We run fire and rescue crews for industrial sites and build our own field equipment. We need a tracked firefighting robot with an arm, to go where a crew can't: it scouts, clears objects and sprays water.

1. Volume: ten robots a year.
2. Size: it must pass a clear opening of 800 mm. Our truck's bay takes 1,600 mm of length, with all that the body carries; only the arm may overhang.
3. Mass: at most 220 kg ready for work, for the truck's ramp hoist.
4. Travel: at least 2.5 km/h on the flat. It climbs 15 degree ramps with a load and without a time limit, and single flights of stairs of up to 35 degrees with nosings up to 330 mm apart. Debris 60 mm high must pass between the tracks.
5. Arm: it lifts 25 kg from the floor within 900 mm of its upright turning axis, and 15 kg out to 1,300 mm, ahead and to both sides. It grips objects up to 180 mm wide.
6. Water: at least 20 litres of mist a minute, aimed by the arm, for 30 minutes at a time, up to 40 m from the truck and round three corners. The truck's pump gives 145 bar, with surges to 185.
7. Endurance: 4 hours on a charge, driving for a quarter of it.
8. Control: by radio, and by cable where radio fails. The operator must see the way ahead, the arm's work and the object in its grip, and read gas and gamma levels.
9. Safety: one button on the robot stops all drives and the water, while the cameras stay on. Without power, nothing may roll, drop or let go.
10. Upkeep: it works in rain, soot and its own spray. Crews change a worn track, a travel drive or the hand at the station with hand tools. After an electrical overload it must restart without being opened.

**Design reasoning**

## What the brief asks of the machine

I budget 190 kg, of which the arm is about 21 kg. Three cases size most of it:

- **Ramp:** 215 kg with a load, on 15 degrees, with 12% rolling resistance: 2,109 N × (0.259 + 0.116) = 790 N of pull.
- **Stairs:** the same on 35 degrees: about 1,420 N, for a short time.
- **Stretched arm:** 15 kg at 1.42 m from the shoulder is 209 Nm. The arm itself adds about 150 Nm, so the shoulder needs about 360 Nm.

## Water, stairs and a heavy arm in one narrow body

| Choice | Taken | Alternatives, and why they lose |
|---|---|---|
| Water | 8 mm bore hose, paid out from a reel on the robot | A tank for 30 minutes weighs 600 kg. A dragged hose of 40 m weighs 9 kg full; three corners can raise its 45 N of friction to 475 N, and the ramp leaves 40 N |
| Stairs | Rear idler on a powered lever | Fixed, the flat run is 580 mm and at times rests on one nosing. Flippers 60 mm wide outside the tracks make the robot 803 mm wide |
| Shoulder | Twin screw jacks | A reducer on the pivot must carry over twice the torque of the wrist's 85 mm set, so it grows to about 115 mm, and needs a brake. The jacks hold by themselves, but sweep only 100 degrees |
| Batteries | Two sealed lead-acid, 12 V 45 Ah | Lithium saves perhaps 18 kg, but takes that counterweight from the tail |

The turret stands near the front, where the arm reaches the floor ahead of the tracks. Batteries and reel sit at the rear. With 15 kg at full stretch, load and arm pull about 36 kg·m over the front road wheels, and the rest holds with about 53, or about 45 once the hose is all paid out. With 25 kg there it would be about 50, and the robot could tip. With 15 kg to the side it is about 27 against 46, over the middle of the track. A load-measuring pin at the pull rods and a tilt sensor must let the controller stop arm, turret and tracks in time.

## Tracks that change shape

Each side has two road wheels, four small rollers on rockers, a front sprocket and the rear idler. Lowered 9 degrees, the idler comes nearly to the floor and stretches the run to at least 820 mm: always two nosings.

A spring strut keeps the belt taut. The drive's peak pulls 120 Nm / 0.1035 m = 1.16 kN, and the idler feels about 1.9 times that along the strut, 2.2 kN. The spring is fitted 64 mm short at 36 N/mm, which gives 2.3 kN. A toothed wheel holds the top run down.

## What each axis needs and gets

| Axis | Needs | Rated | Drive |
|---|---|---|---|
| Track, each | 41 Nm on the ramp, 73 on stairs | 43 Nm, 120 peak | 400 W, 38:1 planetary, brake |
| Track shape, each | about 185 Nm (estimate) | 240 Nm | 100 W, Tr20 × 4 screw |
| Turret | 96 Nm on a 15 degree slope | 150 Nm | 100 W, 290:1, then 17:70 spur gears |
| Shoulder | 360 Nm | 510 Nm | 200 W, two Tr16 × 3 screws: 8.8 kN on at least 58 mm |
| Elbow | about 290 Nm, 25 kg on a level forearm | 315 Nm | 150 W, Tr20 × 4 screw: 9.6 kN on at least 33 mm |
| Wrist pitch | 100 Nm | 120 Nm | 80 W, 3:1, worm 9:1, strain wave 100:1 |
| Wrist roll | load held off centre | 20 Nm | 30 W, 600:1 |
| Grip | 245 N of friction for 25 kg | 500 N a jaw at its peak | 30 W, 72:1, Tr10 × 2 screw |

Two rubber-padded jaws at 500 N and a friction of 0.5 hold 500 N. Roll torque means that 25 kg must be gripped within 80 mm of its balance point.

The turret runs on a four-point slewing ring, and shoulder and elbow on pairs of ball bearings. The elbow actuator's 20 mm anchor pin spans the whole arm: 480 Nm / 33 mm puts 7.3 kN on each side, and 7.3 kN × 39 mm / 785 mm³ = 360 MPa. It is hardened and tempered to yield at 900 MPa.

## Getting water to the hand

The hose runs from the reel's rotary union over the mast to a normally closed valve on the deck, then up the arm. The nozzle sits on the part of the wrist that doesn't roll, so the hose needn't twist with the jaws. A swirl insert and a 2.5 mm orifice make about 24 l/min at 100 bar. At that flow 50 m of hose loses about 40 bar (8 m/s, friction factor 0.02); I allow 45 with the fittings. Hose, valve and union are rated at 250 bar.

Wiring crosses the turret through a slip ring. The hose crosses in an outside loop, so the turret stops at 160 degrees each way, with a solid block at 164.

## Pieces and how they are made

Ten a year suit plate, bar and tube, without moulds or dies.

| Pieces | Material | Process, and what it asks |
|---|---|---|
| Hull sides, deck frame, turret plate, arm sides | aluminium 6061-T6 | laser, drill, ream, tap, and bore the turret plate's bearing seat; flat outlines |
| Belly, deck box | aluminium 5052-H32 | laser and fold; this alloy bends well |
| Beams, rockers, yoke arms, fingers | aluminium 7075-T6 | mill; bolted or pinned, never welded |
| Sprockets; guide rings | 7075-T6; 450 HB wear steel | turn and mill; laser |
| Wheel discs | 6061-T6 | turn, drill |
| Actuator screws, nuts | 42CrMo4, phosphor bronze | turn, thread |
| Shoulder screws | stainless 420 | turn, thread; they stand in the open |
| Slew gear, pinion | C45, 16MnCr5 | hob, harden, grind seats |
| Forearm | 6061-T6 box tube, 80 × 60 × 4 | saw, mill, weld |
| Wrist housings | 6061-T6 | mill, bore seats |
| Nozzle, reel shaft | stainless 303 | turn, drill |
| Circuit boards | FR4 | etch, place |

Motors, tracks, bearings, slip rings, the worm and strain wave sets, cameras, probes, valve and hose are bought.

## Stopping, wiring and overloads

The stop button cuts the coils of the main contactor and the water valve, and a separate core that enables the track drivers and lifts the brakes; the motor boards sense it and turn off too. Cameras and radio are fed ahead of the contactor. Branch fuses reset themselves, and the 80 A breaker is reset at the tail. The round plugs outside the hull are sealed, while the gas analyser and the grip motor have plain ones under cover. The track shape and elbow actuators breathe through membrane vents.

## Building and mending it

The hull is welded first, then takes mast, running gear and electrics. The turret is built on its plate and lowered in. Arm, wrist and gripper follow, then the covers, and the reel last.

Each track comes in eight hinged lengths. A travel drive comes out sideways as a unit once its sprocket is off, but its leads end on a driver under the turret plate, so turret and arm, nearly 50 kg, must be lifted off first. The front of the forearm, with the hand, comes away once the motor guard, four M6 screws, two plugs, a hose clamp and the nozzle's hose are undone.

## Check against the brief

1. **Ten a year:** met; no piece that we make needs a mould or die. Not costed.
2. **Size:** met; 683 mm wide over the track splices, about 1,450 mm long from the hose loop ahead of the turret to the stowed hose end.
3. **Mass:** 190 kg estimated, and up to 200 with the drives and the drum still to be added; to be weighed.
4. **Travel:** speed met, 3 km/h. Ramp to be tested, as 41 of 43 Nm is a thin margin, and 10 kg more for the reel's drive and the tether's drum would take nearly all of it. Stairs to be tested: the first nosing can stand 189 mm high, 24 above the sprocket's axle, and if the cleats can't climb it, the sprocket must sit higher. Clearance met, 71 mm under the side plates and 80 under the beam brackets; with the hose stowed, its dust cap hangs 73 mm above the floor, on a lanyard that would miss by 7 mm if it were 20 mm longer.
5. **Arm:** loads met by the table above, and a level forearm gives the elbow 57 mm of lever or more, so 547 Nm; reach met ahead, 1,455 mm to the middle of the grip, but not shown to the sides: if the hose loop allows less than 90 degrees, the deck rail must be extended; opening met, 200 mm. Stability on slopes is to be tested.
6. **Water:** length met, 56 turns of 137 mm mean radius hold 48 m. Flow to be tested. Surges met: 185 of the 250 bar rated, and 50 of 205 MPa in our thinnest pipe neck. Half an hour takes 720 litres from the truck, and a valve coil for continuous duty must be ordered.
7. **Endurance:** about 120 W on average takes 480 of 1,080 Wh, which leaves room for arm work, cold and ageing; to be tested.
8. **Control:** views and readings met, with three cameras, gas analyser and gamma probe. There is a radio, whose range is to be tested. Control by cable missed: there is a tether socket, but no drum for the tether, and the pull of a dragged cable is to be tested. By the hose's sum, 40 m at a guessed 50 g/m pull over 100 N round three corners, and the ramp leaves 40 N: the robot must pay the cable out from a drum, and wind it in as it backs out.
9. **Safety:** stop button met. Brakes or self-locking screws hold travel, arm and grip; how well they hold on stairs is to be tested. The screws climb at 4 degrees, and greased bronze slips only at about 6. Each travel brake must be specified for 63 Nm at the sprocket, for 35 degrees.
10. **Upkeep:** track and hand changes met. Travel drive missed, as the turret must come off first; the motor's leads need a plug pair, and the slack to draw it out through the hull's side. Restart met for the breaker and the branch fuses; the 2 A enabling fuse and the grip's 2.5 A fuse must be self-resetting too; sealing to be tested.

Weak spots that I accept, save where something must change:

- The strut spring sees 785 MPa at its stop, nearly 1,090 with curvature, against 1,130 for preset silicon-chromium wire. Ordinary spring wire won't do, and the first springs' free length must be checked after trials. Each lift of the idler swings it between about 650 and 995 MPa; its maker must confirm the fatigue life.
- The hose loop can near the left track when the arm is slewed far round; the deck rail guards only part of the way, so the driver must watch it. The controller must stop the turret before the loop can reach the track; trials must find the angle, and side work needs 90 degrees.
- The reel is wound by hand. When the robot backs out, slack hose lies in its path, and can burst under the tracks. A geared motor must take the crank's place, pay the hose out and wind it in, and also move the hose guide, which is now slid by hand.
- The shoulder screws are bare, with felt wipers at the nuts and lip seals at the case against soot.
- A held object can lie in the mist.
- Charging needs the isolator on.
- There is no heat shield and no explosion protection; safe distance from flames must be measured. The robot could light a gas, so its analyser senses flammable gas too, and at 10% of the lower explosive limit the controller must leave the robot only the way back. How soon the analyser answers is to be tested. The buyer must still say whether it has to work where gas may be explosive.

Open points, not yet in the model below:

- Its release waits for the limits of arm, turret and tracks with their load pin and tilt sensor, the reel's motor with the drive of the hose guide, the tether's drum and the travel motors' plugs.
- Motor, guide drive and drum may add 10 kg at most, or the ramp's 40 N are used up.

design.py (build123d, millimetres) builds the pieces and their assembly, and ends with product, the parts list, where each made piece names the folder of its shop programs. Its other words: bodies: what moves as one, the first standing still; joins: how the copies of a body hold; joints: a tree, each at 0 in the pose drawn; stops: copies that meet at the end of a range; loops: pins that close a linkage; couples: gears, screws, belts and cables; rolls: how it runs on the floor; springs: their two ends; cables: drawn only; order: each copy with the way it comes from, and how far; show: about six seconds of the product at work; along: threaded on before the wire is fixed; yearly: how many are made in a year; spec: the ratings, loads, sizes and flows of such a product; drives: what moves each axis; tools: tool points with their payload; harnesses: wires and cables with their ends, holds and runs, cut to length; tolerances: datums, sizes and fits that matter, by piece. Part 1 of 6:

FILE: design.py
"""Tracked firefighting robot with a five-axis arm, a camera mast and a hose reel. The front is -x."""

import functools
import math
from collections import defaultdict
from contextlib import contextmanager

from build123d import *


# ---- Hull
HULL_HALF, SIDE_T, BELLY_T, FRAME_T = 200, 10, 4, 8
HULL_IN = HULL_HALF - SIDE_T
NOSE_X, DECK_FRONT, TAIL_X, KEEL_Z, FRAME_Z = -485, -405, 395, 75, 252
FLOOR_Z, DECK_Z = KEEL_Z + BELLY_T, FRAME_Z + FRAME_T
WELD_LAND = 4
PLATE_T, GASKET_T, HATCH_GAP, HATCH_T = 10, 3, 2, 3
HATCH_Z = DECK_Z + HATCH_GAP + HATCH_T
DECK_SPLIT = -46
FRONT_BAY, REAR_BAY, BAY_HALF = (-378, -68), (-25, 376), 171
PLATE_SCREWS = [(x, y) for x in (-370, -273, -177, -80) for y in (-181, 181)] + [(-57, -60), (-57, 60)]
HATCH_SCREWS = [(x, y) for x in (-20, 110, 240, 370) for y in (-181, 181)] + [(385, -70), (385, 70)]
BOX_FRONT, BOX_BROW, BOX_REAR, BOX_TOP, BOX_HALF, BOX_T = -20, -2, 175, 340, 120, 2
BOX_SCREWS = [(x, y) for x in (-35, 188) for y in (-85, 85)]
FENCE_D, FENCE_BEND, FENCE_Y, FENCE_TOP, FENCE_NOSE, FENCE_FEET = 5, 10, -189, 301, -418, (-150, -385)
VALVE_AT, STOP_AT, AERIAL_AT, HATCH_WAY = (80, 35, 310), (125, -50), (362, 45), (60, -50)
ISOLATOR_AT, TETHER_AT, BREATHER_AT, CHARGER_AT = (-165, 130), (165, 130), (-165, 215), (165, 215)
RAIL_X, RAIL_W, RAIL_H, RAIL_Y = (-322, -180, -15, 110), 20, 10, 84.5
RAIL_Z, TRAY_T = FLOOR_Z + RAIL_H, 5
TRAY_Z = RAIL_Z + TRAY_T
BATTERY_X, BATTERY, GAS_PORT = 150, (197, 165, 170), (-65, 159)
GAS_VENTS = [(side * (RAIL_Y - GAS_PORT[0]), FLOOR_Z + GAS_PORT[1]) for side in (-1, 1)]
STRAP_X, STRAP_BLOCK_H = (134, 363), 25
STRAP_Z = FLOOR_Z + STRAP_BLOCK_H
BOARD_X, BOARD, BOARD_PITCH, BOARD_LIFT = 47, (136, 104, 1.6), 112, 10
BOARD_HOLES = [(x, y) for x in (-62, 62) for y in (-47, 47)]
PHASE_SOCKET = (-46.6, 6.3)  # a Mega-Fit header, which stands on two pegs
DRIVER_AT, CONTACTOR_AT, FUSE_AT, RADIO_AT = (-300, 125), (-218, -125), (-300, 0), (-218, 125)

# ---- Running gear
TRACK_Y, TRACK_W, BELT_T, CLEAT_H, CLEATS = 295, 90, 7, 8, 58
SPLICES, FIRST_SPLICE = 8, 3
CLEAR_OF_TRACK = TRACK_Y - TRACK_W / 2 - 8  # what is fixed beside the track ends here: its splices stand proud, and its lugs have side play
LUG_H, LUG_ROOT, LUG_TIP = 18, 34, 22
TREAD_Z = BELT_T + CLEAT_H
SPROCKET_AT, SPROCKET_R, SPROCKET_TEETH = (-412, 165), 100, 15
WHEEL_R, ROLLER_R, WHEEL_X, ROLLER_PITCH = 67.5, 40, 290, 95
WHEEL_Z, ROLLER_Z = TREAD_Z + WHEEL_R, TREAD_Z + ROLLER_R
CARRIER_HALF, DISC_IN, DISC_WEB, DISC_OUT = 15, 20, 32, 37
ROLLER_SEAT, ROLLER_BOSS, ROCKER_SWING = (28, 8), 17, 9.9  # the lugs pass 5 under the bosses
ROCKER_Z, BRACKET_X = 80, 200
BRACKET_BOLTS = [(-14, 136), (14, 136), (0, 92)]
BRACKET_DOWELS = [(0, 143), (0, 107)]  # 67 MPa of shear with a wheel on a kerb at 2 g
STAR_AT, STAR_R, STAR_TEETH, STAR_L, STAR_SOCKET = (-88, 316), 51.5, 8, 56, 14
STAR_POST = TRACK_Y - STAR_L / 2 - 0.2 - HULL_HALF
STAR_BOLTS = [(0, -80), (0, -102)]
LEVER_AT, LEVER_EYE, TOP_ROLLER_AT, ANCHOR_AT = (82, 134), (74, 218), (128, 249), (-279, 194)
STRUT_AT, STRUT_SLOPE, STRUT_L = (170, 229), -9, 400
STRUT_PEG, STRUT_TRAVEL = 200, (-41, 12)  # the track shape uses -32 to 1 of it
DRIVE_PCD, GEARHEAD_PCD, COVER_PCD, POST_PCD = 116, 88, 98, 54

# ---- Screw actuators, measured from the rear eye
CAN_D, CAN_BORE, CAN_THREAD, RAM_D, RAM_LEAD = 60, 51, 56, 50, 4
MOTOR_FACE, CAN_SEAM, CAN_END, BLOCK_END, ROD_END_L = 98, 112, 126, 131, 40
BARREL_BORE, WAY_W, WAY_SPAN, GLAND_D, GLAND_IN, GLAND_OUT = 52, 8, 55.2, 56, 9, 10
SHAPE_BARREL, SHAPE_RAM, SHAPE_NOSE, SHAPE_SCREW = 219, 96, 30, 225
ELBOW_BARREL, ELBOW_RAM, ELBOW_NOSE, ELBOW_SCREW = 282, 160, 12, 288
ACTUATOR_MOTOR_L, ELBOW_EXTRA = 64, 40  # the elbow's motor and can are so much longer, and all its other sizes start that far on

# ---- Turret and arm
TURRET_X, RING_Z, BASE_Z, BASE_T = -225, DECK_Z + PLATE_T, 297, 12
BASE_TOP = BASE_Z + BASE_T
RING_PCD, RING_INNER_PCD = 160, 104
COLLECTOR_D, COLLECTOR_L, COLLECTOR_NECK, COLLECTOR_PCD = 56, 150, 40, 67  # the turret's slip ring
STOP_BLOCK_X, STOP_BLOCK = -359, (46, 44, 33)
SLEW_MODULE, SLEW_TEETH, SLEW_PINION, SLEW_GEAR_Z, SLEW_MOTOR_Z = 2, 70, 17, 228, 213
SLEW_CENTRES = SLEW_MODULE * (SLEW_TEETH + SLEW_PINION) / 2
MOUNT_SCREWS, MOUNT_DOWELS, MOUNT_FLOOR = [(x, y) for x in (1, 27) for y in (-42, 42)], [(14, -42), (14, 42)], 13
SHOULDER_AT, JACK_PIVOT = (-258, 405), (80, 74)
UPPER_L, FORE_L, HAND_L = 510, 545, 425
UPPER_RISE, ELBOW_BEND, WRIST_BEND = 56, 25, 53
ARM_HALF, ARM_T, ARM_FRONT, ARM_BACK = 50, 8, -70, 25
ARM_IN = ARM_HALF - ARM_T
HUB_HALF, CHEEK_T = ARM_IN - 1, 10
ROD_EYE, CAN_EYE, RAM_EYE = (446, 51), (48, 16), (55, -58)
ROD_PIN_D, ANCHOR_PIN_D, ROD_EYE_HALF = 16, 20, 10
JACK_MODULE, JACK_TEETH, JACK_D, JACK_LEAD = 1.5, 42, 16, 3
JACK_TUBE, TUBE_D, TUBE_BORE, TUBE_THREAD, NUT_HEAD, EYE_SHOULDER = 298, 25, 20, 22, 11, 45
JACK_Y = JACK_MODULE * JACK_TEETH
SEAL_TOP, CASE_TOP, CASE_BOTTOM, CASE_LID = -12, -20, -67, -73
LID_SCREWS = [(x, y) for x in (-31, 31) for y in (-92, 92)]
CAP_SCREWS = [(x, y) for x in (-30, 30) for y in (-30, 30)]
FORE_H, FORE_W, FORE_WALL, COLLAR_S, FLANGE_S, FLANGE_T = 80, 60, 4, 235, 325, 10
COLLAR_H, COLLAR_W, COLLAR_WALL, COLLAR_PLAY = 90, 70, 5, 0.3
FLANGE_SCREWS = [(n, y) for n in (-30, 30) for y in (-47, 47)]  # their heads stand 7 from the collar, clear of its weld
ELBOW_COVER_SCREWS = [(476, -44), (476, 40)]
RIGGER_X, RIGGER_Y, RIGGER_T = (-186, -146), 124, 8
RIGGER_SCREWS = [(-168, -50), (-168, 50)]
SENSOR_BOX_AT, SENSOR_BOX = (-174, 467), (86, 60, 58)
PROBE_AT, SHELF_AT = (-166, 410), (-84, 200, 430)

# ---- Wrist and gripper, measured from the pitch axis
WORM_MODULE, WORM_PD, WORM_STARTS, PITCH_TEETH, PITCH_HALF = 2, 26, 3, 27, 7
WORM_LEAD = math.pi * WORM_MODULE * WORM_STARTS
PITCH_CENTRES = (WORM_PD + WORM_MODULE * PITCH_TEETH) / 2
WAVE_RATIO, SPLINE_PILOT, SPLINE_PCD, WAVE_PCD, CUP_PCD = 100, 67, 75, 33, 30  # a size 25 strain wave set
SPLINE_IN, SPLINE_OUT, CUP_FLOOR, CUP_END, COVER_END, DRIVE_ARM_IN, DRIVE_ARM_OUT = FORE_W / 2, 40, 59, 62, 74, 75, 87
WRIST_R, WRIST_TOP, YOKE_IN, YOKE_T = 44, 65, 37, 10
TENON_L, TENON_HALF, TENON_BOTTOM = 28, 26.5, -36.5
WRIST_TAIL_SCREWS = [(-60, -24), (-60, 10)]
ROLL_MODULE, ROLL_TEETH = 1.5, 24
ROLL_STEP = ROLL_MODULE * ROLL_TEETH
ROLL_BACK, ROLL_FLOOR, ROLL_FACE, NOSE_END, PALM_BACK, PALM_FACE = 86, 94, 110, 165, 186, 200
YOKE_SCREWS, DRIVE_ARM_SCREWS = ([(x, -25), (x, 25)] for x in (YOKE_IN + YOKE_T / 2, -(DRIVE_ARM_IN + DRIVE_ARM_OUT) / 2))
NOSE_SCREWS, NOSE_DOWEL = [(-42, -25), (-42, 25), (91, -24)], (-42, 0)
PALM_SCREWS, PALM_WEB = [(x, y) for x in (-24, 24) for y in (-9, 9)], 189.5
GRIP_MODULE, GRIP_TEETH, GRIP_CENTRES, RACK_TEETH, GRIP_SCREW_D, GRIP_LEAD = 2, 21, 33, 6, 10, 2
GRIP_S, LINK_L, LINK_SWING, LINK_OFFSET, LINK_T, GRIP_HALF, PALM_HALF = 224, 90, 5, (-12, 35), 6, 9, 15.2
JAW_IN, PAD_T = 13, 3
GRIP_MOTOR_D, GRIP_MOTOR_L = 32, 64
NOZZLE_AT, NOZZLE_SEAT, NOZZLE_END, WRIST_EYE_AT = (-106, -47), 100, 132, (72, 48)

# ---- Mast and reel
MAST_AT, MAST_D, MAST_FOOT, MAST_TOP, SOCKET_Z = (378, -(HULL_HALF + CLEAR_OF_TRACK) / 2), 35, 170, 634, 160
SOCKET_BOLTS, MAST_SCREWS = [(-26, 12), (-26, 54), (-40, 33)], [(0, 22), (0, 44)]
SERVO_PCD, HORN_PCD, TILT_AT, TILT_FACE, TILT_RISE = 55, 26, (-16, 40), 26, 88
REEL_AT, REEL_D, REEL_HALF, REEL_T, CORE_D, REEL_ARM_Y, REEL_ARM_T = (576, 275), 345, 110, 3, 220, 124, 6
REEL_BARS, REEL_SCREWS = [(775, 366), (773, 324)], [(416, 196), (416, 236)]
CORE_T, CORE_RING_T, CHEEK_PCD, REEL_TURN = 3, 8, 200, 22.5
GUIDE_ROLLERS = [(808, 355), (797, 317)]  # their gap lines up with that of the bars: the hose pays out straight, within 13 degrees
STAY_SLOPE, STAY_R, STAY_POST_R = 35, 105, 82
CRANK_R, CRANK_IN, CRANK_T, CRANK_FLATS = 130, 136, 10, 19
HOSE_D, PORT, PORT_PITCH, WATER_BORE, FEED_Y = 15, 14, 1.5, 8, 60  # water ports M14 x 1.5

# ---- Standards, materials and finishes
COARSE = {3: 0.5, 4: 0.7, 5: 0.8, 6: 1, 8: 1.25, 10: 1.5, 12: 1.75, 16: 2}
TRAPEZOIDAL = {GRIP_SCREW_D: GRIP_LEAD, JACK_D: JACK_LEAD, 20: RAM_LEAD}  # ISO 2904
CLEAR = {3: 3.4, 4: 4.5, 5: 5.5, 6: 6.6, 8: 9, 10: 11, 12: 13.5}
HEAD = {3: 5.5, 4: 7, 5: 8.5, 6: 10, 8: 13, 10: 16, 12: 18}
BOND = 0.02  # play of seats that are locked with retaining compound
PLAY = 0.05  # running and slip fits, taken off the shaft
TIGHT = 0.01  # k5 journals of rolling bearings
DRIVE_FLATS, DRIVE_D, DRIVE_L = 9, 10.2, 10  # hexagon stubs that plug into the geared motors
ALU, ALU_SHEET, ALU_HARD = "aluminium 6061-T6", "aluminium 5052-H32", "aluminium 7075-T6"
STEEL, TOUGH, FRAME_STEEL, STAINLESS, BRONZE = "steel C45", "alloy steel 42CrMo4", "structural steel S355", "stainless steel 304", "phosphor bronze"
SCREW_STEEL, GEAR_STEEL = "stainless steel 420", "case-hardening steel 16MnCr5"
FOAM = "foam"  # closed-cell EPDM
RED, GREY, DARK, BLACK, WHITE, OLIVE = "#dc2a1c paint", "#b4b6b6 paint", "#77797b paint", "black paint", "#ecece6 paint", "#9a9a8c paint"
X, Y, Z = Vector(1, 0, 0), Vector(0, 1, 0), Vector(0, 0, 1)


# ======== The list of pieces
PIECES = {}  # what each piece is
SECTIONS = {}  # the turned or folded section of a piece, for its programs
building = []


def piece(title=None, **data):
    """Enters make_side_plate in the list as "Side plate"."""
    def enter(function):
        name = title or function.__name__[5:].replace("_", " ").capitalize()
        PIECES[name] = data if "bought" in data else {"folder": function.__name__[5:], **data}

        @functools.cache
        def make():
            building.append(name)
            shape = function()
            building.pop()
            return shape
        make.name = name
        return make
    return enter


def made(material, finish, **more):
    return piece(material=material, finish=finish, **more)


def bought(name, finish=None, grams=None, **more):
    return piece(bought=name, **{k: v for k, v in dict(finish=finish, grams=grams, **more).items() if v})


def thread(male, d, pitch, start, end):
    """Lists a thread of the piece in hand, between two points or two heights on its axis."""
    start, end = ([round(v, 3) for v in ((0, 0, p) if isinstance(p, (int, float)) else p)] for p in (start, end))
    PIECES[building[-1]].setdefault("threads", []).append({"male": male, "d": d, "pitch": pitch, "from": start, "to": end})


# ======== Features
ORIGIN = [(0, 0)]


def polar(r, angle, about=(0, 0)):
    return about[0] + r * math.cos(math.radians(angle)), about[1] + r * math.sin(math.radians(angle))


def ring(pcd, count, start=0, about=(0, 0)):
    return [polar(pcd / 2, start + 360 * k / count, about) for k in range(count)]


def shifted(spots, by):
    return [(x + by[0], y + by[1], *rest) for x, y, *rest in spots]


def outline(corners):
    """A sketch through corners (x, y) or (x, y, radius)."""
    with BuildSketch(mode=Mode.PRIVATE) as sketch:
        Polygon(*[c[:2] for c in corners], align=None)
        for x, y, radius in (c for c in corners if len(c) == 3 and c[2]):
            fillet(sketch.vertices().sort_by_distance((x, y, 0))[0], radius)
    return sketch.sketch


def oblong(x0, y0, x1, y1, radius=0):
    return outline([(x0, y0, radius), (x1, y0, radius), (x1, y1, radius), (x0, y1, radius)])


def tangents(circles):
    """The straight runs of a band laid anticlockwise round circles (x, y, r); it passes inside those with a negative r."""
    runs = []
    for (x, y, r), (u, v, q) in zip(circles, circles[1:] + circles[:1]):
        way = math.degrees(math.atan2(v - y, u - x) - math.asin((q - r) / math.hypot(u - x, v - y)))
        runs.append((polar(r, way - 90, (x, y)), polar(q, way - 90, (u, v)), way))
    return runs


def band(circles):
    """The sketch that such a band encloses."""
    runs = tangents(circles)
    with BuildSketch(mode=Mode.PRIVATE) as sketch:
        with BuildLine():
            for (start, end, way), (onward, _, _) in zip(runs, runs[1:] + runs[:1]):
                Line(start, end)
                if math.dist(end, onward) > 1e-6:
                    TangentArc(end, onward, tangent=polar(1, way))
        make_face()
    return sketch.sketch


def seated(d):
    """The N7 seat of a bearing's outer ring."""
    return round(d - 0.02, 2)


def tight(d):
    """The undersize reamer for a pin that is pressed in."""
    return round(d - (0.03 if d >= 8 else 0.02), 2)


def hexagon(flats):
    return outline(ring(flats / math.cos(math.pi / 6), 6))


def slab(sketch, z0, z1, plane=Plane.XY, mode=Mode.ADD):
    extrude(plane.offset(z0) * sketch, z1 - z0, dir=plane.z_dir, mode=mode)


def pocket(sketch, z0, z1, plane=Plane.XY):
    slab(sketch, z0, z1, plane, Mode.SUBTRACT)


def boss(d, z0, z1, spots=ORIGIN, plane=Plane.XY, mode=Mode.ADD):
    with BuildSketch(mode=Mode.PRIVATE) as sketch:
        with Locations(*spots):
            Circle(d / 2)
    slab(sketch.sketch, z0, z1, plane, mode)


def holes(d, z0, z1, spots=ORIGIN, plane=Plane.XY):
    boss(d, z0, z1, spots, plane, Mode.SUBTRACT)


def tapped(m, z0, z1, spots=ORIGIN, plane=Plane.XY, blind=False, pitch=None):
    """Tapped holes from z0 to z1; blind ones are drilled two pitches deeper."""
    holes(m, z0, z1, spots, plane)
    listed = pitch or "bought" in PIECES[building[-1]]
    pitch = pitch or COARSE[m]
    if blind:
        holes(round(m - pitch, 1), z1, z1 + math.copysign(2 * pitch, z1 - z0), spots, plane)
    for x, y in spots if listed else ():
        thread(False, m, pitch, plane.from_local_coords((x, y, z0)), plane.from_local_coords((x, y, z1)))


def countersink(d, z0, z1, spots=ORIGIN, plane=Plane.XY):
    """90 degree cones, d across at z0, that end at z1."""
    cone = outline([(0, z0), (d / 2, z0), (d / 2 - abs(z1 - z0), z1), (0, z1)])
    for x, y in spots:
        place = plane.location * Pos(x, y)
        revolve(place * (Plane.XZ * cone), Axis.Z.located(place), mode=Mode.SUBTRACT)


def seat(d, z0, z1, spots=ORIGIN, plane=Plane.XY):
    """Bored seats with a lead-in at z0."""
    holes(d, z0, z1, spots, plane)
    countersink(d + 1, z0, z0 + math.copysign(1, z1 - z0), spots, plane)


def turned(*steps, bore=(), edge=0.5, sharp=None):
    """Revolves a stepped piece about Z. Steps and bores are (diameter, from, to), with rising z; free corners get a lead-in, but for those at z = sharp."""
    outer = [(d / 2, z) for d, *ends in steps for z in ends]
    inner = [(d / 2, z) for d, *ends in bore for z in ends]
    low, high = outer[0][1], outer[-1][1]
    if not inner or inner[0][1] > low:
        inner = [(0, low), (0, inner[0][1] if inner else high)] + inner
    if inner[-1][1] < high:
        inner += [(0, inner[-1][1]), (0, high)]
    grooves = [s for row, way in ((steps, 1), (bore, -1)) for a, s, b in zip(row, row[1:], row[2:]) if way * s[0] < min(way * a[0], way * b[0])]
    loop, section = outer + inner[::-1], []
    for a, p, b in zip(loop[-1:] + loop, loop, loop[1:] + loop[:1]):
        before, after = Vector(a) - Vector(p), Vector(b) - Vector(p)
        free = after.cross(before).Z > 0 and p[0] > 4.5 * (low < p[1] < high) and min(before.length, after.length) > 2 * edge and not any(p[1] in g[1:] for g in grooves)
        section += [tuple(Vector(p) + v.normalized() * edge)[:2] for v in (before, after)] if edge and free and p[1] != sharp else [p]
    SECTIONS[building[-1]] = section
    revolve(Plane.XZ * outline(section), Axis.Z)


def folded(path, t, radius, z0, z1, plane=Plane.XY):
    """Bent sheet: the metal lies to the left of the path, which gives the sharp corners of one face."""
    ways = [(Vector(b) - Vector(a)).normalized() for a, b in zip(path, path[1:])]
    face, back = [], []
    for p, a, b in zip(path, ways[:1] + ways, ways + ways[-1:]):
        turn = a.cross(b).Z
        q = Vector(p) + Z.cross(a + b) * (t / (1 + a.dot(b)))
        face.append((*p, radius + t * (turn > 0) if abs(turn) > 1e-6 else 0))
        back.append((q.X, q.Y, radius + t * (turn < 0) if abs(turn) > 1e-6 else 0))
    SECTIONS[building[-1]] = (path, t, radius, plane)
    slab(outline(face + back[::-1]), z0, z1, plane)


def keyway(w, depth, z0, z1):
    """Broached along a bore, to depth from the axis, toward +X."""
    pocket(oblong(0, -w / 2, depth, w / 2), z0, z1)


def drive_stub(end, flats=DRIVE_FLATS, length=DRIVE_L):
    """Mills the hexagon on the lower end of a shaft."""
    pocket(oblong(-8, -8, 8, 8) - hexagon(flats - PLAY), end, end + length)


def key_shape(w, z0, z1):
    return band([(0, z0 + w / 2, w / 2), (0, z1 - w / 2, w / 2)])


def tooth_gap(module, count, backlash=0.15):
    """The gap between two 20 degree involute teeth, toward +X."""
    pitch_r = module * count / 2
    base_r, root_r, over_r = pitch_r * math.cos(math.radians(20)), pitch_r - 1.25 * module, pitch_r + 1.3 * module

    def flank(r, side):
        rolled = [math.tan(a) - a for a in (math.acos(min(base_r / r, 1)), math.radians(20))]
        half = (math.pi * module / 2 + backlash) / (2 * pitch_r) + rolled[0] - rolled[1]
        return polar(r, side * math.degrees(half))

    foot_r = max(base_r, root_r)
    with BuildSketch(mode=Mode.PRIVATE) as gap:
        with BuildLine():
            for side in (-1, 1):
                ThreePointArc(*[flank(r, side) for r in (foot_r, pitch_r, over_r)])
                if foot_r > root_r:
                    Line(flank(root_r, side), flank(foot_r, side))
            for r in (root_r, over_r):
                Line(flank(r, -1), flank(r, 1))
        make_face()
    return gap.face()


def teeth(module, count, z0, z1):
    """Cuts spur teeth into a blank; one tooth points along +X."""
    cutter = Solid.extrude(Pos(0, 0, z0) * Rot(0, 0, 180 / count) * tooth_gap(module, count), Z * (z1 - z0))
    add([Rot(0, 0, 360 * k / count) * cutter for k in range(count)], mode=Mode.SUBTRACT)


def screwed(section, start, end):
    """An axial section of the worm, swept along its right-handed lead from one angle to another."""
    path = Wire([Edge.make_helix(WORM_LEAD, WORM_LEAD * (end - start) / 360, WORM_PD / 2)])
    return Pos(0, 0, WORM_LEAD * start / 360) * Rot(0, 0, start) * Solid.sweep(section, path, is_frenet=True)


def sleeve(bore, d, length, edge=0.3):
    with BuildPart() as part:
        turned((d, 0, length), bore=[(bore, 0, length)], edge=edge)
    return part.part


# ======== Hull: TIG-welded aluminium. Side views are drawn with the robot's x and z as X and Y
BELLY_PATH = [(DECK_FRONT + 5, FRAME_Z), (NOSE_X, 200), (NOSE_X, 125), (-440, KEEL_Z), (TAIL_X, KEEL_Z), (TAIL_X, FRAME_Z)]
MAST_WAY, SHAPE_WAY, LACING_AT = (366, 118), (-314, 228), (-50, 160)


def hull_side(mast):
    with BuildPart() as part:
        slab(outline([(DECK_FRONT, FRAME_Z), (NOSE_X - WELD_LAND, 202, 12), (NOSE_X - WELD_LAND, 123, 12), (-442, KEEL_Z - WELD_LAND, 12),
                      (TAIL_X + WELD_LAND, KEEL_Z - WELD_LAND, 12), (TAIL_X + WELD_LAND, FRAME_Z)]), 0, SIDE_T)
        holes(100.2, 0, SIDE_T, [SPROCKET_AT])
        tapped(6, 0, SIDE_T, ring(DRIVE_PCD, 6, 30, SPROCKET_AT))
        bolts = shifted(BRACKET_BOLTS, (BRACKET_X, 0)) + shifted(BRACKET_BOLTS, (-BRACKET_X, 0)) + shifted(STAR_BOLTS, STAR_AT)
        holes(CLEAR[8], 0, SIDE_T, bolts + ring(POST_PCD, 4, 45, LEVER_AT) + ring(POST_PCD, 4, 45, ANCHOR_AT))
        holes(tight(10), 0, SIDE_T, shifted(BRACKET_DOWELS, (BRACKET_X, 0)) + shifted(BRACKET_DOWELS, (-BRACKET_X, 0)))
        holes(20, 0, SIDE_T, [SHAPE_WAY])
        if mast:
            holes(CLEAR[8], 0, SIDE_T, shifted(SOCKET_BOLTS, (MAST_AT[0], SOCKET_Z)))
            holes(20, 0, SIDE_T, [MAST_WAY])
    return part.part


@made(ALU, RED)
def make_left_side():
    return hull_side(mast=True)


@made(ALU, RED)
def make_right_side():
    return hull_side(mast=False)


@made(ALU_SHEET, RED)
def make_belly_plate():
    with BuildPart() as part:
        folded(BELLY_PATH, BELLY_T, 6, -HULL_IN, HULL_IN)
        for d, (y, z) in ((26, ISOLATOR_AT), (20, TETHER_AT), (20, BREATHER_AT), (20, CHARGER_AT), *((10, spot) for spot in GAS_VENTS)):
            holes(d + 0.4, TAIL_X - BELLY_T, TAIL_X, [(z, -y)], Plane.YZ)
    return part.part


@made(ALU, RED)
def make_deck_frame():
    with BuildPart() as part:
        slab(oblong(DECK_FRONT, -HULL_HALF, TAIL_X + WELD_LAND, HULL_HALF, 3), 0, FRAME_T)
        for front, rear in (FRONT_BAY, REAR_BAY):
            pocket(oblong(front, -BAY_HALF, rear, BAY_HALF, 8), 0, FRAME_T)
        tapped(6, 0, FRAME_T, PLATE_SCREWS)
        tapped(5, 0, FRAME_T, HATCH_SCREWS + BOX_SCREWS[:2])
    return part.part


@made(ALU, RED)
def make_floor_rail():
    with BuildPart() as part:
        slab(oblong(-RAIL_W / 2, -160, RAIL_W / 2, 160), 0, RAIL_H)
        tapped(5, 0, RAIL_H, [(0, -RAIL_Y), (0, RAIL_Y)])
    return part.part


LACING_T, LACING_PITCH = 3, 16


@made(ALU_SHEET, RED)
def make_lacing_bar():
    """Each harness is tied to a bridge between two slots."""
    with BuildPart() as part:
        slab(oblong(-11, -HULL_IN, 11, HULL_IN), 0, LACING_T)
        with BuildSketch():
            with GridLocations(0, LACING_PITCH, 1, 22):
                SlotOverall(10, 5)
        extrude(amount=LACING_T, mode=Mode.SUBTRACT)
    return part.part


@made(ALU, RED)
def make_reel_lug():
    with BuildPart() as part:
        slab(outline([(TAIL_X, 165), (432, 180, 8), (432, 250, 8), (TAIL_X, 250)]), 0, SIDE_T)
        tapped(8, 0, SIDE_T, REEL_SCREWS)
    return part.part


RING_SCREWS, RING_DOWELS = ring(RING_PCD, 8, 22.5), ring(RING_PCD, 2, 90)
DIAMOND_SHANK = 6  # the diamond pin is shut in between two blind holes
PINION_AT, STOP_BLOCK_SCREWS = (TURRET_X + SLEW_CENTRES, 0), [(-9, 0), (13, -12), (13, 12)]


@made(ALU, RED)
def make_turret_plate():
    """Its dowels and the seat of the pinion's upper bearing fix the centres of the slew gears."""
    with BuildPart() as part:
        slab(oblong(DECK_FRONT + 8, -HULL_HALF + 4, DECK_SPLIT - 1, HULL_HALF - 4, 10), 0, PLATE_T)
        holes(124, 0, PLATE_T, [(TURRET_X, 0)])
        holes(CLEAR[8], 0, PLATE_T, shifted(RING_SCREWS, (TURRET_X, 0)) + shifted(STOP_BLOCK_SCREWS, (STOP_BLOCK_X, 0)))
        holes(tight(6), 0, PLATE_T, shifted(RING_DOWELS[:1], (TURRET_X, 0)) + shifted(MOUNT_DOWELS, PINION_AT))
        holes(tight(6), PLATE_T - DIAMOND_SHANK, PLATE_T, shifted(RING_DOWELS[1:], (TURRET_X, 0)))
        seat(seated(37), 0, 7, [PINION_AT])
        holes(33, 7, 7.5, [PINION_AT])
        holes(CLEAR[6], 0, PLATE_T, PLATE_SCREWS)
        tapped(6, 0, PLATE_T, shifted(MOUNT_SCREWS, PINION_AT))
        tapped(4, 0, PLATE_T, shifted([(0, -13), (0, 13)], DECK_CLAMP_AT))
        holes(FENCE_D + 0.1, 0, PLATE_T, [(x, FENCE_Y) for x in FENCE_FEET])
    return part.part


@made(STAINLESS, BLACK)
def make_hose_rail():
    """Keeps the slack of the arm's hose on the deck, and off the left track."""
    with BuildPart() as part:
        (rear, front), low = FENCE_FEET, FENCE_TOP - 2 * FENCE_BEND
        with BuildLine(Plane.XZ):
            FilletPolyline((rear, DECK_Z), (rear, FENCE_TOP), (FENCE_NOSE, FENCE_TOP), radius=FENCE_BEND)
            TangentArc((FENCE_NOSE, FENCE_TOP), (FENCE_NOSE, low), tangent=(-1, 0))
            FilletPolyline((FENCE_NOSE, low), (front, low), (front, DECK_Z), radius=FENCE_BEND)
        with BuildSketch(Plane.XY.offset(DECK_Z)):
            with Locations((rear, 0)):
                Circle(FENCE_D / 2)
        sweep()
    return part.part


@made(ALU, RED)
def make_stop_block():
    """The turret's lug meets it 164 degrees to either side, just beyond the controller's limits."""
    length, width, height = STOP_BLOCK
    with BuildPart() as part:
        slab(oblong(-length / 2, -width / 2, length / 2, width / 2, 4), 0, height)
        tapped(8, 0, 17, STOP_BLOCK_SCREWS, blind=True)
    return part.part


DECK_CLAMP_AT = (-140, -150)
VALVE_SCREWS = shifted([(-20, 0), (20, 0)], VALVE_AT)


def hatch_outline():
    return oblong(DECK_SPLIT + 1, -HULL_HALF + 4, TAIL_X, HULL_HALF - 4, 10)


@made(FOAM, "black rubber")
def make_hatch_gasket():
    """Squeezed by a third, down to its spacers."""
    with BuildPart() as part:
        slab(hatch_outline(), 0, GASKET_T)
        pocket(oblong(REAR_BAY[0], -BAY_HALF, REAR_BAY[1], BAY_HALF, 8), 0, GASKET_T)
        holes(10, 0, GASKET_T, HATCH_SCREWS + BOX_SCREWS[:2])
    return part.part


@made(STAINLESS, "stainless steel")
def make_hatch_spacer():
    with BuildPart() as part:
        boss(10, 0, HATCH_GAP)
        holes(CLEAR[5], 0, HATCH_GAP)
    return part.part


@made(ALU_SHEET, RED)
def make_hatch():
    with BuildPart() as part:
        slab(hatch_outline(), 0, HATCH_T)
        holes(CLEAR[5], 0, HATCH_T, HATCH_SCREWS + BOX_SCREWS[:2] + VALVE_SCREWS)
        holes(6.4, 0, HATCH_T, BOX_SCREWS[2:])  # for clinch nuts
        holes(20, 0, HATCH_T, [HATCH_WAY])
        holes(10.5, 0, HATCH_T, [AERIAL_AT])
    return part.part


@made(ALU_SHEET, RED)
def make_deck_box():
    with BuildPart() as part:
        foot = HATCH_Z + BOX_T
        folded([(BOX_REAR + 22, foot), (BOX_REAR, foot), (BOX_REAR, BOX_TOP), (BOX_BROW, BOX_TOP), (BOX_FRONT, foot), (BOX_FRONT - 24, foot)], BOX_T, 2, -BOX_HALF, BOX_HALF)
        holes(17, BOX_REAR - BOX_T, BOX_REAR, [(VALVE_AT[2], -VALVE_AT[1])], Plane.YZ)
        rise = Vector(BOX_BROW - BOX_FRONT, BOX_TOP - foot)
        front = Plane(Vector(BOX_FRONT, foot, -VALVE_AT[1]) + rise * ((VALVE_AT[2] - foot) / rise.Y), z_dir=Z.cross(rise))
        holes(17, -BOX_T - 1, 1, plane=front)
        holes(CLEAR[5], HATCH_Z, foot, [(y, x) for x, y in BOX_SCREWS], Plane.ZX)
        holes(22.5, BOX_TOP - BOX_T, BOX_TOP, [(-STOP_AT[1], STOP_AT[0])], Plane.ZX)  # IEC 60947-5-1 button hole
    return part.part


@made(ALU_SHEET, RED)
def make_deck_box_end():
    with BuildPart() as part:
        slab(outline([(BOX_FRONT + 1.8, HATCH_Z), (BOX_REAR - BOX_T, HATCH_Z), (BOX_REAR - BOX_T, BOX_TOP - BOX_T, 2.5), (BOX_BROW + 1.8, BOX_TOP - BOX_T, 2.5)]), 0, BOX_T)
    return part.part


BOARD_Y = (-BOARD_PITCH, 0, BOARD_PITCH)
BOARD_SPOTS = [spot for y in BOARD_Y for spot in shifted(BOARD_HOLES, (BOARD_X, y))]
DRIVER_EARS, UNIT_EARS = [(-39, 0), (39, 0)], [(0, -31), (0, 31)]


def rail_spots(rails):
    return [(x, y) for x in rails for y in (-RAIL_Y, RAIL_Y)]


@made(ALU_SHEET, "aluminium")
def make_board_tray():
    with BuildPart() as part:
        slab(oblong(-23, -167, 119, 167, 8), 0, TRAY_T)
        holes(CLEAR[5], 0, TRAY_T, rail_spots(RAIL_X[2:]))
        tapped(3, 0, TRAY_T, BOARD_SPOTS)
    return part.part


@made(ALU_SHEET, "aluminium")
def make_power_tray():
    with BuildPart() as part:
        slab(oblong(-348, -165, -170, 165, 8), 0, TRAY_T)
        holes(CLEAR[5], 0, TRAY_T, rail_spots(RAIL_X[:2]))
        drivers = shifted(DRIVER_EARS, DRIVER_AT) + shifted(DRIVER_EARS, (DRIVER_AT[0], -DRIVER_AT[1]))
        tapped(4, 0, TRAY_T, drivers + shifted(DRIVER_EARS, FUSE_AT) + shifted(UNIT_EARS, CONTACTOR_AT) + shifted(UNIT_EARS, RADIO_AT))
    return part.part


@made(STAINLESS, "stainless steel")
def make_battery_strap():
    front, rear, top = BATTERY_X - 3, BATTERY_X + BATTERY[0] + 3, FLOOR_Z + BATTERY[2] + 4
    with BuildPart() as part:
        folded([(STRAP_X[0] - 9, STRAP_Z), (front, STRAP_Z), (front, top), (rear, top), (rear, STRAP_Z), (STRAP_X[1] + 9, STRAP_Z)], 2, 2, -15, 15)
        holes(CLEAR[5], STRAP_Z, STRAP_Z + 2, [(0, x) for x in STRAP_X], Plane.ZX)
    return part.part


@made(FOAM, "black rubber")
def make_battery_pad():
    """Squeezed to 4 under the strap."""
    with BuildPart() as part:
        slab(oblong(-90, -15, 90, 15, 2), 0, 6)
    return part.part


@made(ALU, RED)
def make_strap_block():
    with BuildPart() as part:
        slab(oblong(-RAIL_W / 2, -20, RAIL_W / 2, 20), 0, STRAP_BLOCK_H)
        tapped(5, STRAP_BLOCK_H, STRAP_BLOCK_H - 13, blind=True)
    return part.part


@made(ALU, RED)
def make_battery_stop():
    with BuildPart() as part:
        slab(oblong(-35, -RAIL_H / 2, 35, RAIL_H / 2), 0, RAIL_W)
    return part.part


def bare_board(pegs=()):
    with BuildPart() as part:
        slab(oblong(-BOARD[0] / 2, -BOARD[1] / 2, BOARD[0] / 2, BOARD[1] / 2), 0, BOARD[2])
        holes(3.2, 0, BOARD[2], BOARD_HOLES)
        if pegs:
            holes(3, 0, BOARD[2], pegs)
    return part.part


@made("FR4", "green")
def make_control_board():
    return bare_board()


@made("FR4", "green")
def make_motor_board():
    return bare_board(shifted([(5.2, 6), (-16.6, 6)], PHASE_SOCKET))


# ======== Travel drive. Z runs outward from the hull's side
RIM_W, GUIDE_D, GUIDE_T, GUIDE_PCD = 30, 184, 3, 130
SPROCKET_IN = TRACK_Y - RIM_W / 2 - HULL_HALF
SPROCKET_WEB, SPROCKET_OUT = SPROCKET_IN + 33, SPROCKET_IN + 48


@made(ALU, DARK)
def make_drive_housing():
    with BuildPart() as part:
        turned((100 - PLAY, -8, 0), (130, 0, 10), (76, 10, 78), bore=[(seated(62), -8, 68), (46, 68, 71), (52, 71, 78)])
        holes(CLEAR[6], 0, 10, ring(DRIVE_PCD, 6, 30))
        holes(CLEAR[5], -8, 10, ring(GEARHEAD_PCD, 4, 45))
    return part.part


@made(TOUGH, "blackened steel")
def make_sprocket_shaft():
    with BuildPart() as part:
        turned((22 - PLAY, -40, -4), (30 + TIGHT, -4, 12), (36, 12, 52), (30 + TIGHT, 52, SPROCKET_IN), (30 - PLAY, SPROCKET_IN, SPROCKET_WEB - 1))
        pocket(key_shape(6, -37, -12), 7.5, 12, Plane.YZ)  # DIN 6885 keys
        pocket(key_shape(8, 84, 109), 11, 16, Plane.YZ)
        tapped(10, SPROCKET_WEB - 1, SPROCKET_WEB - 25, blind=True)
    return part.part


@made(STAINLESS, "stainless steel")
def make_seal_sleeve():
    return sleeve(30.05, 40, SPROCKET_IN - 68, 0.5)


@made(ALU_HARD, "#8c8e90 paint")
def make_sprocket():
    """The tapered lugs run between its flange and the guide ring."""
    with BuildPart() as part:
        rim, flange = SPROCKET_IN + RIM_W, SPROCKET_IN + RIM_W + 3.5
        turned((2 * SPROCKET_R, SPROCKET_IN, rim - 1), (GUIDE_D, rim - 1, flange), (150, flange, SPROCKET_OUT), bore=[(30, SPROCKET_IN, SPROCKET_WEB), (84, SPROCKET_WEB, SPROCKET_OUT)], edge=1)
        gap = band([(SPROCKET_R - 8, 0, 13), (SPROCKET_R + 6, 0, 17)])
        pocket(Sketch([Rot(0, 0, 360 * k / SPROCKET_TEETH) * gap.face() for k in range(SPROCKET_TEETH)]), SPROCKET_IN, rim)
        keyway(8, 18.3, SPROCKET_IN, SPROCKET_WEB)
        tapped(5, SPROCKET_OUT, SPROCKET_OUT - 11, ring(COVER_PCD, 6, 30), blind=True)
        tapped(5, SPROCKET_IN, SPROCKET_IN + 11, ring(GUIDE_PCD, 10), blind=True)
    return part.part


@made("wear steel 450 HB", "#8c8e90 paint")
def make_guide_ring():
    with BuildPart() as part:
        boss(GUIDE_D, 0, GUIDE_T)
        holes(104, 0, GUIDE_T)
        holes(CLEAR[5], 0, GUIDE_T, ring(GUIDE_PCD, 10))
    return part.part


@made(STAINLESS, "stainless steel")
def make_end_washer():
    return sleeve(CLEAR[10], 44, 4)


@made(ALU_SHEET, "#8c8e90 paint")
def make_sprocket_cover():
    with BuildPart() as part:
        boss(116, 0, 3)
        holes(CLEAR[5], 0, 3, ring(COVER_PCD, 6, 30))
    return part.part


# ======== Wheels and their carriers. Z runs across, from the middle of the track
def bearing_seats(d, width, spots):
    """Two seats back to back in a carrier, with a shoulder between them."""
    holes(d - 5, -CARRIER_HALF, CARRIER_HALF, spots)
    for side in (-1, 1):
        seat(seated(d), side * CARRIER_HALF, side * (CARRIER_HALF - width), spots)


def wheel_disc(r, axle, rim, hole_d, pcd, count):
    with BuildPart() as part:
        turned((axle + 5, CARRIER_HALF, DISC_IN), (2 * r, DISC_IN, DISC_OUT), bore=[(axle + PLAY, CARRIER_HALF, DISC_WEB), (2 * (r - rim), DISC_WEB, DISC_OUT)], edge=0.8)
        holes(hole_d, DISC_IN, DISC_WEB, ring(pcd, count, 90))
    return part.part


@made(ALU, "#cfd0d0 paint")
def make_wheel_disc():
    return wheel_disc(WHEEL_R, 20, 6, 28, 80, 5)


@made(ALU, "#a2a3a1 paint")
def make_roller_disc():
    return wheel_disc(ROLLER_R, 12, 6, 11, 51, 8)


def live_axle(d, m, head_d, length):
    """The head is the hub cap; a nut on the inner end clamps discs, inner rings and spacer."""
    with BuildPart() as part:
        relief = -DISC_WEB + 2 * COARSE[m] + 0.5
        turned((m, -DISC_WEB - length, -DISC_WEB + 0.5), (m - 1.5 * COARSE[m], -DISC_WEB + 0.5, relief), (d + TIGHT, relief, DISC_WEB), (head_d, DISC_WEB, DISC_WEB + 7),
               (head_d - 10, DISC_WEB + 7, DISC_WEB + 12), edge=1)
        thread(True, m, COARSE[m], -DISC_WEB - length, -DISC_WEB + 0.5)
        pocket(oblong(-m, -1.3, m, 1.3), -DISC_WEB - length, 2 - DISC_WEB - length)  # a driver holds it here against the lock nut
    return part.part


@made("stainless steel 303", "stainless steel")
def make_wheel_axle():
    return live_axle(20, 16, 38, 22)


@made("stainless steel 303", "stainless steel")
def make_roller_axle():
    return live_axle(12, 10, 32, 13.5)


@made("stainless steel 303", "stainless steel")
def make_wheel_spacer():
    return sleeve(20.2, 26, 6)


@made("stainless steel 303", "stainless steel")
def make_roller_spacer():
    return sleeve(12.2, 17, 2 * (CARRIER_HALF - ROLLER_SEAT[1]))


@made(ALU_HARD, GREY)
def make_rocker():
    """Drawn about its pivot. The raised backs of its bosses stop on the beam."""
    half, drop, r = ROLLER_PITCH / 2, ROLLER_Z - ROCKER_Z, ROLLER_BOSS
    underside = [(-half, drop + 3.5, r), (-half, drop, r), (0, drop - 47, -38), (half, drop, r), (half, drop + 3.5, r)]
    with BuildPart() as part:
        slab(band([*underside, (0, drop + 46, -38)]), -CARRIER_HALF, CARRIER_HALF)
        slab(band([*underside, (21, -3, -7), (0, 0, 12), (-21, -3, -7)]), -7, 7)
        bearing_seats(*ROLLER_SEAT, [(-half, drop), (half, drop)])
        holes(14, -7, 7)
    return part.part


@made(ALU_HARD, GREY)
def make_roller_beam():
    pivot, stop_z = (ROLLER_PITCH, ROCKER_Z), 84
    with BuildPart() as part:
        slab(band([(42, stop_z + 5, 5), (74, stop_z - 7, -7), (*pivot, 13), (116, stop_z - 7, -7), (155, stop_z - 22, -22), (198, 68, 11), (240, 52, -18), (WHEEL_X, WHEEL_Z, 28),
                   (248, 145, 9), (182, 147, 7), (168, 124, -6.5), (155, 143, 6), (128, 121, -18)]), -CARRIER_HALF, CARRIER_HALF)
        pocket(band([(0, ROLLER_PITCH - 18, 7.1), (0, ROLLER_PITCH + 18, 7.1)]), 60, ROCKER_Z + 14, Plane.ZX)
        bearing_seats(42, 12, [(WHEEL_X, WHEEL_Z)])
        holes(tight(12), -CARRIER_HALF, CARRIER_HALF, [pivot])
        for side in (-1, 1):  # a groove sets off the rib along the horn
            pocket(band([(112, 96, 2.2), (128, 121, 27), (155, 141, 2.2), (128, 121, -22.6)]), side * CARRIER_HALF, side * (CARRIER_HALF - 1.5))
        holes(CLEAR[8], -CARRIER_HALF, CARRIER_HALF, shifted(BRACKET_BOLTS, (BRACKET_X, 0)) + [(246, 143)])
        holes(tight(10), -CARRIER_HALF, CARRIER_HALF, shifted(BRACKET_DOWELS, (BRACKET_X, 0)))
    return part.part


def shield():
    return outline([(-12, 56, 11), (12, 56, 11), (12, 106, 12), (26, 124, 4), (26, 154, 3), (-26, 154, 3), (-26, 124, 4), (-12, 106, 12)])


@made(ALU, GREY)
def make_beam_bracket():
    with BuildPart() as part:
        reach = TRACK_Y - CARRIER_HALF - HULL_HALF
        slab(outline([(-11, 80, 6), (11, 80, 6), (26, 124, 6), (26, 154, 3), (-26, 154, 3), (-26, 124, 6)]), 0, reach)
        holes(CLEAR[8], 0, reach, BRACKET_BOLTS)
        for face, floor in ((0, 12), (reach, reach - 12)):
            holes(10, face, floor, BRACKET_DOWELS)
    return part.part


@made(ALU_HARD, "#cfd0d0 paint")
def make_beam_cap():
    with BuildPart() as part:
        slab(shield(), 0, 20)
        pocket(oblong(-30, 50, 30, 108), 12, 20)
        tapped(8, 0, 12, BRACKET_BOLTS[:2], blind=True)
        tapped(8, 0, 12, BRACKET_BOLTS[2:])
        holes(10, 0, 6, BRACKET_DOWELS)
    return part.part


@made(ALU, "#9b9da0 paint")
def make_star_wheel():
    """Holds the top run down on its centre line, with its teeth between the cleats."""
    with BuildPart() as part:
        turned((40, 0, 6), (2 * STAR_R, 6, STAR_L - 6), (62, STAR_L - 6, STAR_L), bore=[(24, 0, STAR_L)])
        holes(32, 6, STAR_L - 6, ring(2 * STAR_R + 11, STAR_TEETH))
    return part.part


@made("stainless steel 303", "stainless steel")
def make_star_axle():
    """Its journal stands in the post's socket, which takes the bending off the thread."""
    with BuildPart() as part:
        tip, relief = -STAR_SOCKET - 24, -STAR_SOCKET - 4
        turned((12, tip, relief), (9.4, relief, -STAR_SOCKET), (20 - PLAY, -STAR_SOCKET, STAR_L + 0.4), (54, STAR_L + 0.4, STAR_L + 6), edge=1)
        thread(True, 12, COARSE[12], tip, relief)
        holes(4, STAR_L + 0.4, STAR_L + 6, ring(38, 2))  # for a pin spanner
    return part.part


@made(ALU, RED)
def make_star_post():
    with BuildPart() as part:
        floor = STAR_POST - STAR_SOCKET
        slab(band([(0, 0, 18), (*STAR_BOLTS[1], 13)]), 0, CLEAR_OF_TRACK - HULL_HALF)
        boss(34, 0, STAR_POST)
        tapped(8, 0, 18, STAR_BOLTS, blind=True)
        seat(20, STAR_POST, floor)
        tapped(12, floor, floor - 28, blind=True, pitch=COARSE[12])
    return part.part


# ======== Track shape: a lever with a sprung strut carries each idler
def side_post(d, shoulder, *tip):
    turned((70, 0, 14), (d, 14, shoulder), *tip, bore=[(24, 0, shoulder - 22)])
    tapped(8, 0, 14, ring(POST_PCD, 4, 45))


PIVOT_END = TRACK_Y + CARRIER_HALF + 0.1 - HULL_HALF
EYE_HALF = 14


@made(STEEL, DARK)
def make_lever_pivot():
    with BuildPart() as part:
        shoulder = PIVOT_END - 2 * CARRIER_HALF - 0.2
        side_post(38, shoulder, (30 - PLAY, shoulder, PIVOT_END))
        tapped(12, PIVOT_END, PIVOT_END - 22, blind=True, pitch=COARSE[12])
    return part.part


@made("stainless steel 303", "stainless steel")
def make_pivot_cap():
    with BuildPart() as part:
        turned((12, -18, -4), (9.4, -4, 0), (42, 0, 14), edge=1)
        thread(True, 12, COARSE[12], -18, -4)
        holes(4, 14, 9, ring(28, 2))  # for a pin spanner
    return part.part


@made(TOUGH, DARK)
def make_anchor_post():
    with BuildPart() as part:
        shoulder, groove = TRACK_Y - EYE_HALF - 0.1 - HULL_HALF, TRACK_Y + EYE_HALF + 0.1 - HULL_HALF
        side_post(35, shoulder, (16 - PLAY, shoulder, groove), (12, groove, groove + 1.35), (16 - PLAY, groove + 1.35, groove + 5))
    return part.part


def along_strut(u, v=0):
    return polar(v, STRUT_SLOPE + 90, polar(u, STRUT_SLOPE, STRUT_AT))


IDLER_AT = along_strut(STRUT_L)


@made(ALU, "#9b9da0 paint")
def make_idler_lever():
    with BuildPart() as part:
        slab(band([(*LEVER_AT, 26), (135, 180, -24), (*along_strut(-2, -21), 2), (*along_strut(-2, 21), 2), (*TOP_ROLLER_AT, ROLLER_BOSS), (*LEVER_EYE, 15), (45, 184, -20)]), -CARRIER_HALF, CARRIER_HALF)
        pocket(oblong(LEVER_EYE[1] - 26, -8.1, LEVER_EYE[1] + 36, 8.1, 6.5), 50, LEVER_EYE[0] + 18, Plane.YZ)
        bearing_seats(*ROLLER_SEAT, [TOP_ROLLER_AT])
        seat(34, CARRIER_HALF, -CARRIER_HALF, [LEVER_AT])
        holes(tight(12), -CARRIER_HALF, CARRIER_HALF, [LEVER_EYE])
    return part.part


SPRING_SEAT, ROOT_END, BARREL_START, BARREL_END, ROD_START, ROD_END = 15, 91, 105, 280, 160, 330
PILOT_D, STRUT_THREAD, LOCK_RING_T = 46, 50, 8
ROD_D, SPRING_BORE, ROD_FLOOR, ROD_STOP = 44, 37, ROD_END - 16, ROD_START + STRUT_TRAVEL[0]


@made(ALU, GREY)
def make_strut_root():
    with BuildPart() as part:
        turned((57, 0, ROOT_END), bore=[(PILOT_D, 4, 62), (STRUT_THREAD + 0.5, 62, 66), (STRUT_THREAD, 66, ROOT_END)])
        thread(False, STRUT_THREAD, 1.5, ROOT_END, 66)
    return part.part

@made(ALU, GREY)
def make_strut_lock_ring():
    with BuildPart() as part:
        turned((60, 0, LOCK_RING_T), bore=[(STRUT_THREAD, 0, LOCK_RING_T)])
        thread(False, STRUT_THREAD, 1.5, LOCK_RING_T, 0)
        for side in (-1, 1):
            holes(4, side * 30, side * 28, [(0, LOCK_RING_T / 2)], Plane.YZ)  # for a hook spanner
    return part.part


def sealed_mouth(d, start, end):
    """The end of a bore, with the groove of a 2 mm O-ring."""
    return [(d, start, end - 7.4), (d + 3.3, end - 7.4, end - 4.6), (d, end - 4.6, end)]


@made(ALU, GREY)
def make_strut_barrel():
    """Hard-anodised, packed with grease, and shut by an O-ring. It carries the spring's seat, and is the track's adjuster:
    with the dog screws out it is screwed up to 6 in or 10 out by half turns, for 11 less to 19 more of belt."""
    with BuildPart() as part:
        relief = BARREL_START - 3
        turned((PILOT_D - PLAY, SPRING_SEAT - 5, 70), (STRUT_THREAD, 70, relief), (STRUT_THREAD - 2.3, relief, BARREL_START), (54, BARREL_START, BARREL_END),
               bore=[(SPRING_BORE, SPRING_SEAT, ROD_STOP), *sealed_mouth(ROD_D, ROD_STOP, BARREL_END)])
        thread(True, STRUT_THREAD, 1.5, 70, relief)
        tapped(10, -27, 27, [(0, STRUT_PEG)], Plane.YZ)
    return part.part


@made("stainless steel 303", "chrome")
def make_strut_rod():
    """Two dog screws keep it upright, in slots that never leave the barrel."""
    with BuildPart() as part:
        turned((ROD_D - 2 * PLAY, ROD_START, ROD_END), bore=[(SPRING_BORE, ROD_START, ROD_FLOOR), (CLEAR[12], ROD_FLOOR, ROD_END)], edge=0.8, sharp=ROD_FLOOR)
        pocket(band([(0, STRUT_PEG - STRUT_TRAVEL[1], 3.55), (0, STRUT_PEG - STRUT_TRAVEL[0] + 1, 3.55)]), -ROD_D / 2, ROD_D / 2, Plane.YZ)
        pocket(oblong(-ROD_D, -CARRIER_HALF - PLAY, ROD_D, CARRIER_HALF + PLAY), ROD_END - 4, ROD_END)
    return part.part


@made(ALU_HARD, GREY)
def make_idler_head():
    with BuildPart() as part:
        heel = ROD_END - 4 - STRUT_L
        slab(band([(0, 0, 28), (heel + 2, 18, 2), (heel + 2, -18, 2)]), -CARRIER_HALF, CARRIER_HALF)
        bearing_seats(42, 12, ORIGIN)
        tapped(12, heel, heel + 27, plane=Plane.YZ, blind=True)
    return part.part


SPRING_D, SPRING_WIRE, SPRING_COILS, SPRING_FREE = 35, 7, 31, 363


@made("spring steel", "blackened steel")
def make_tension_spring():
    """36 N/mm and 2.3 kN as fitted: the idler stands against the 2.2 kN that the drive's peak puts on it.
    Oil-tempered silicon-chromium wire, shot-peened and preset, as each lift of the idler works it. Its ends are ground, which leaves 27 between the coils at the strut's stop."""
    return sleeve(SPRING_D - 2 * SPRING_WIRE, SPRING_D, ROD_FLOOR - SPRING_SEAT, 0)


# ======== Screw actuators of the track shape and the elbow
ACTUATOR_SCREWS, CAN_WAY, ELBOW_WAY, CAN_PEG = ring(42, 4, 45), (-19.5, 0), (-20.25, 0), 104
VENT_THREAD, VENT_WAY = 5, 2.5


def can_body(tail, extra=0):
    seam, end = CAN_SEAM + extra, CAN_END + extra
    turned((42, -tail, 18), (CAN_D, 18, seam), (CAN_THREAD - 2.2, seam, seam + 3), (CAN_THREAD, seam + 3, end), bore=[(CAN_BORE, 23, end)], edge=0.4)
    thread(True, CAN_THREAD, 1.5, end, seam + 3)
    tapped(6, 0, CAN_D / 2, [(0, CAN_PEG + extra)], Plane.YZ)
    tapped(VENT_THREAD, 0, CAN_D / 2, [(CAN_PEG + extra, 0)], Plane.ZX)  # for the vent


@made(ALU_HARD, "#cfd0d2 paint")
def make_actuator_can():
    with BuildPart() as part:
        can_body(12)
        for side in (-1, 1):
            pocket(oblong(-25, side * EYE_HALF, 25, side * 25), -12, 18)
            pocket(oblong(side * EYE_HALF, -25, side * 25, 25), -12, 18)
        holes(16, -EYE_HALF, EYE_HALF, plane=Plane.ZX)
        holes(9, 18, 23, [CAN_WAY])  # for the motor's cable
    return part.part


EYE_R = 15


@made(ALU_HARD, "#cfd0d2 paint")
def make_elbow_can():
    """Its round eye swings clear of the shoulder's hub."""
    with BuildPart() as part:
        can_body(EYE_R, ELBOW_EXTRA)
        for side in (-1, 1):
            pocket(oblong(-25, side * EYE_HALF, 25, side * 25), -EYE_R, 18)
        pocket(oblong(-25, -25, 18, 25) - band([(0, 0, EYE_R), (18, -EYE_R, 0), (18, EYE_R, 0)]), -25, 25, Plane.ZX)
        holes(ANCHOR_PIN_D, -EYE_HALF, EYE_HALF, plane=Plane.ZX)
        holes(9, 18, 23, [ELBOW_WAY])  # for the motor's cable
    return part.part


@made(ALU_HARD, "aluminium")
def make_thrust_block():
    """The can slides straight onto it and a dog screw clocks it; the barrel then clamps its flange."""
    with BuildPart() as part:
        turned((CAN_BORE - PLAY, MOTOR_FACE, CAN_END), (54.2, CAN_END, BLOCK_END), bore=[(seated(32), MOTOR_FACE, 118), (27, 118, 121), (seated(32), 121, BLOCK_END)], edge=0.3)
        holes(CLEAR[4], MOTOR_FACE, BLOCK_END, ACTUATOR_SCREWS)
        holes(4.1, 20, CAN_D / 2, [(0, CAN_PEG)], Plane.YZ)
        holes(VENT_WAY, 0, CAN_D / 2, [(CAN_PEG, 0)], Plane.ZX)  # the ram's air passes the open bearings to the vent
    return part.part


def actuator_screw(end):
    """Tr20 x 4, self-locking."""
    with BuildPart() as part:
        turned((DRIVE_D, 101 - DRIVE_L, 101), (12, 101, 108), (10.5, 108, 110), (12 + TIGHT, 110, BLOCK_END), (18, BLOCK_END, 134), (15, 134, 141), (20, 141, end))
        thread(True, 12, 1, 101, 108)
        thread(True, 20, RAM_LEAD, end, 141)
        drive_stub(101 - DRIVE_L)
    return part.part


@made(TOUGH, "steel")
def make_shape_screw():
    return actuator_screw(SHAPE_SCREW)


@made(TOUGH, "steel")
def make_elbow_screw():
    return actuator_screw(ELBOW_SCREW)


@made(BRONZE, "bronze")
def make_ram_nut():
    """Its four lugs run in the barrel's keyways and take the screw's torque: 20 MPa at the elbow's peak."""
    with BuildPart() as part:
        turned((WAY_SPAN - 0.2, 0, 8), (39.7, 8, 11), (42, 11, 28), bore=[(20, 0, 28)])
        thread(True, 42, 1.5, 28, 11)
        thread(False, 20, RAM_LEAD, 28, 0)
        flank, flat = WAY_W / 2 - 0.1, 22
        quarter = outline([(flat, flank, 3.5), (40, flank), (40, 40), (flank, 40), (flank, flat, 3.5), (11, flat), (flat, 11)])
        pocket(Sketch([Rot(0, 0, 90 * k) * quarter.face() for k in range(4)]), 0, 8)
    return part.part
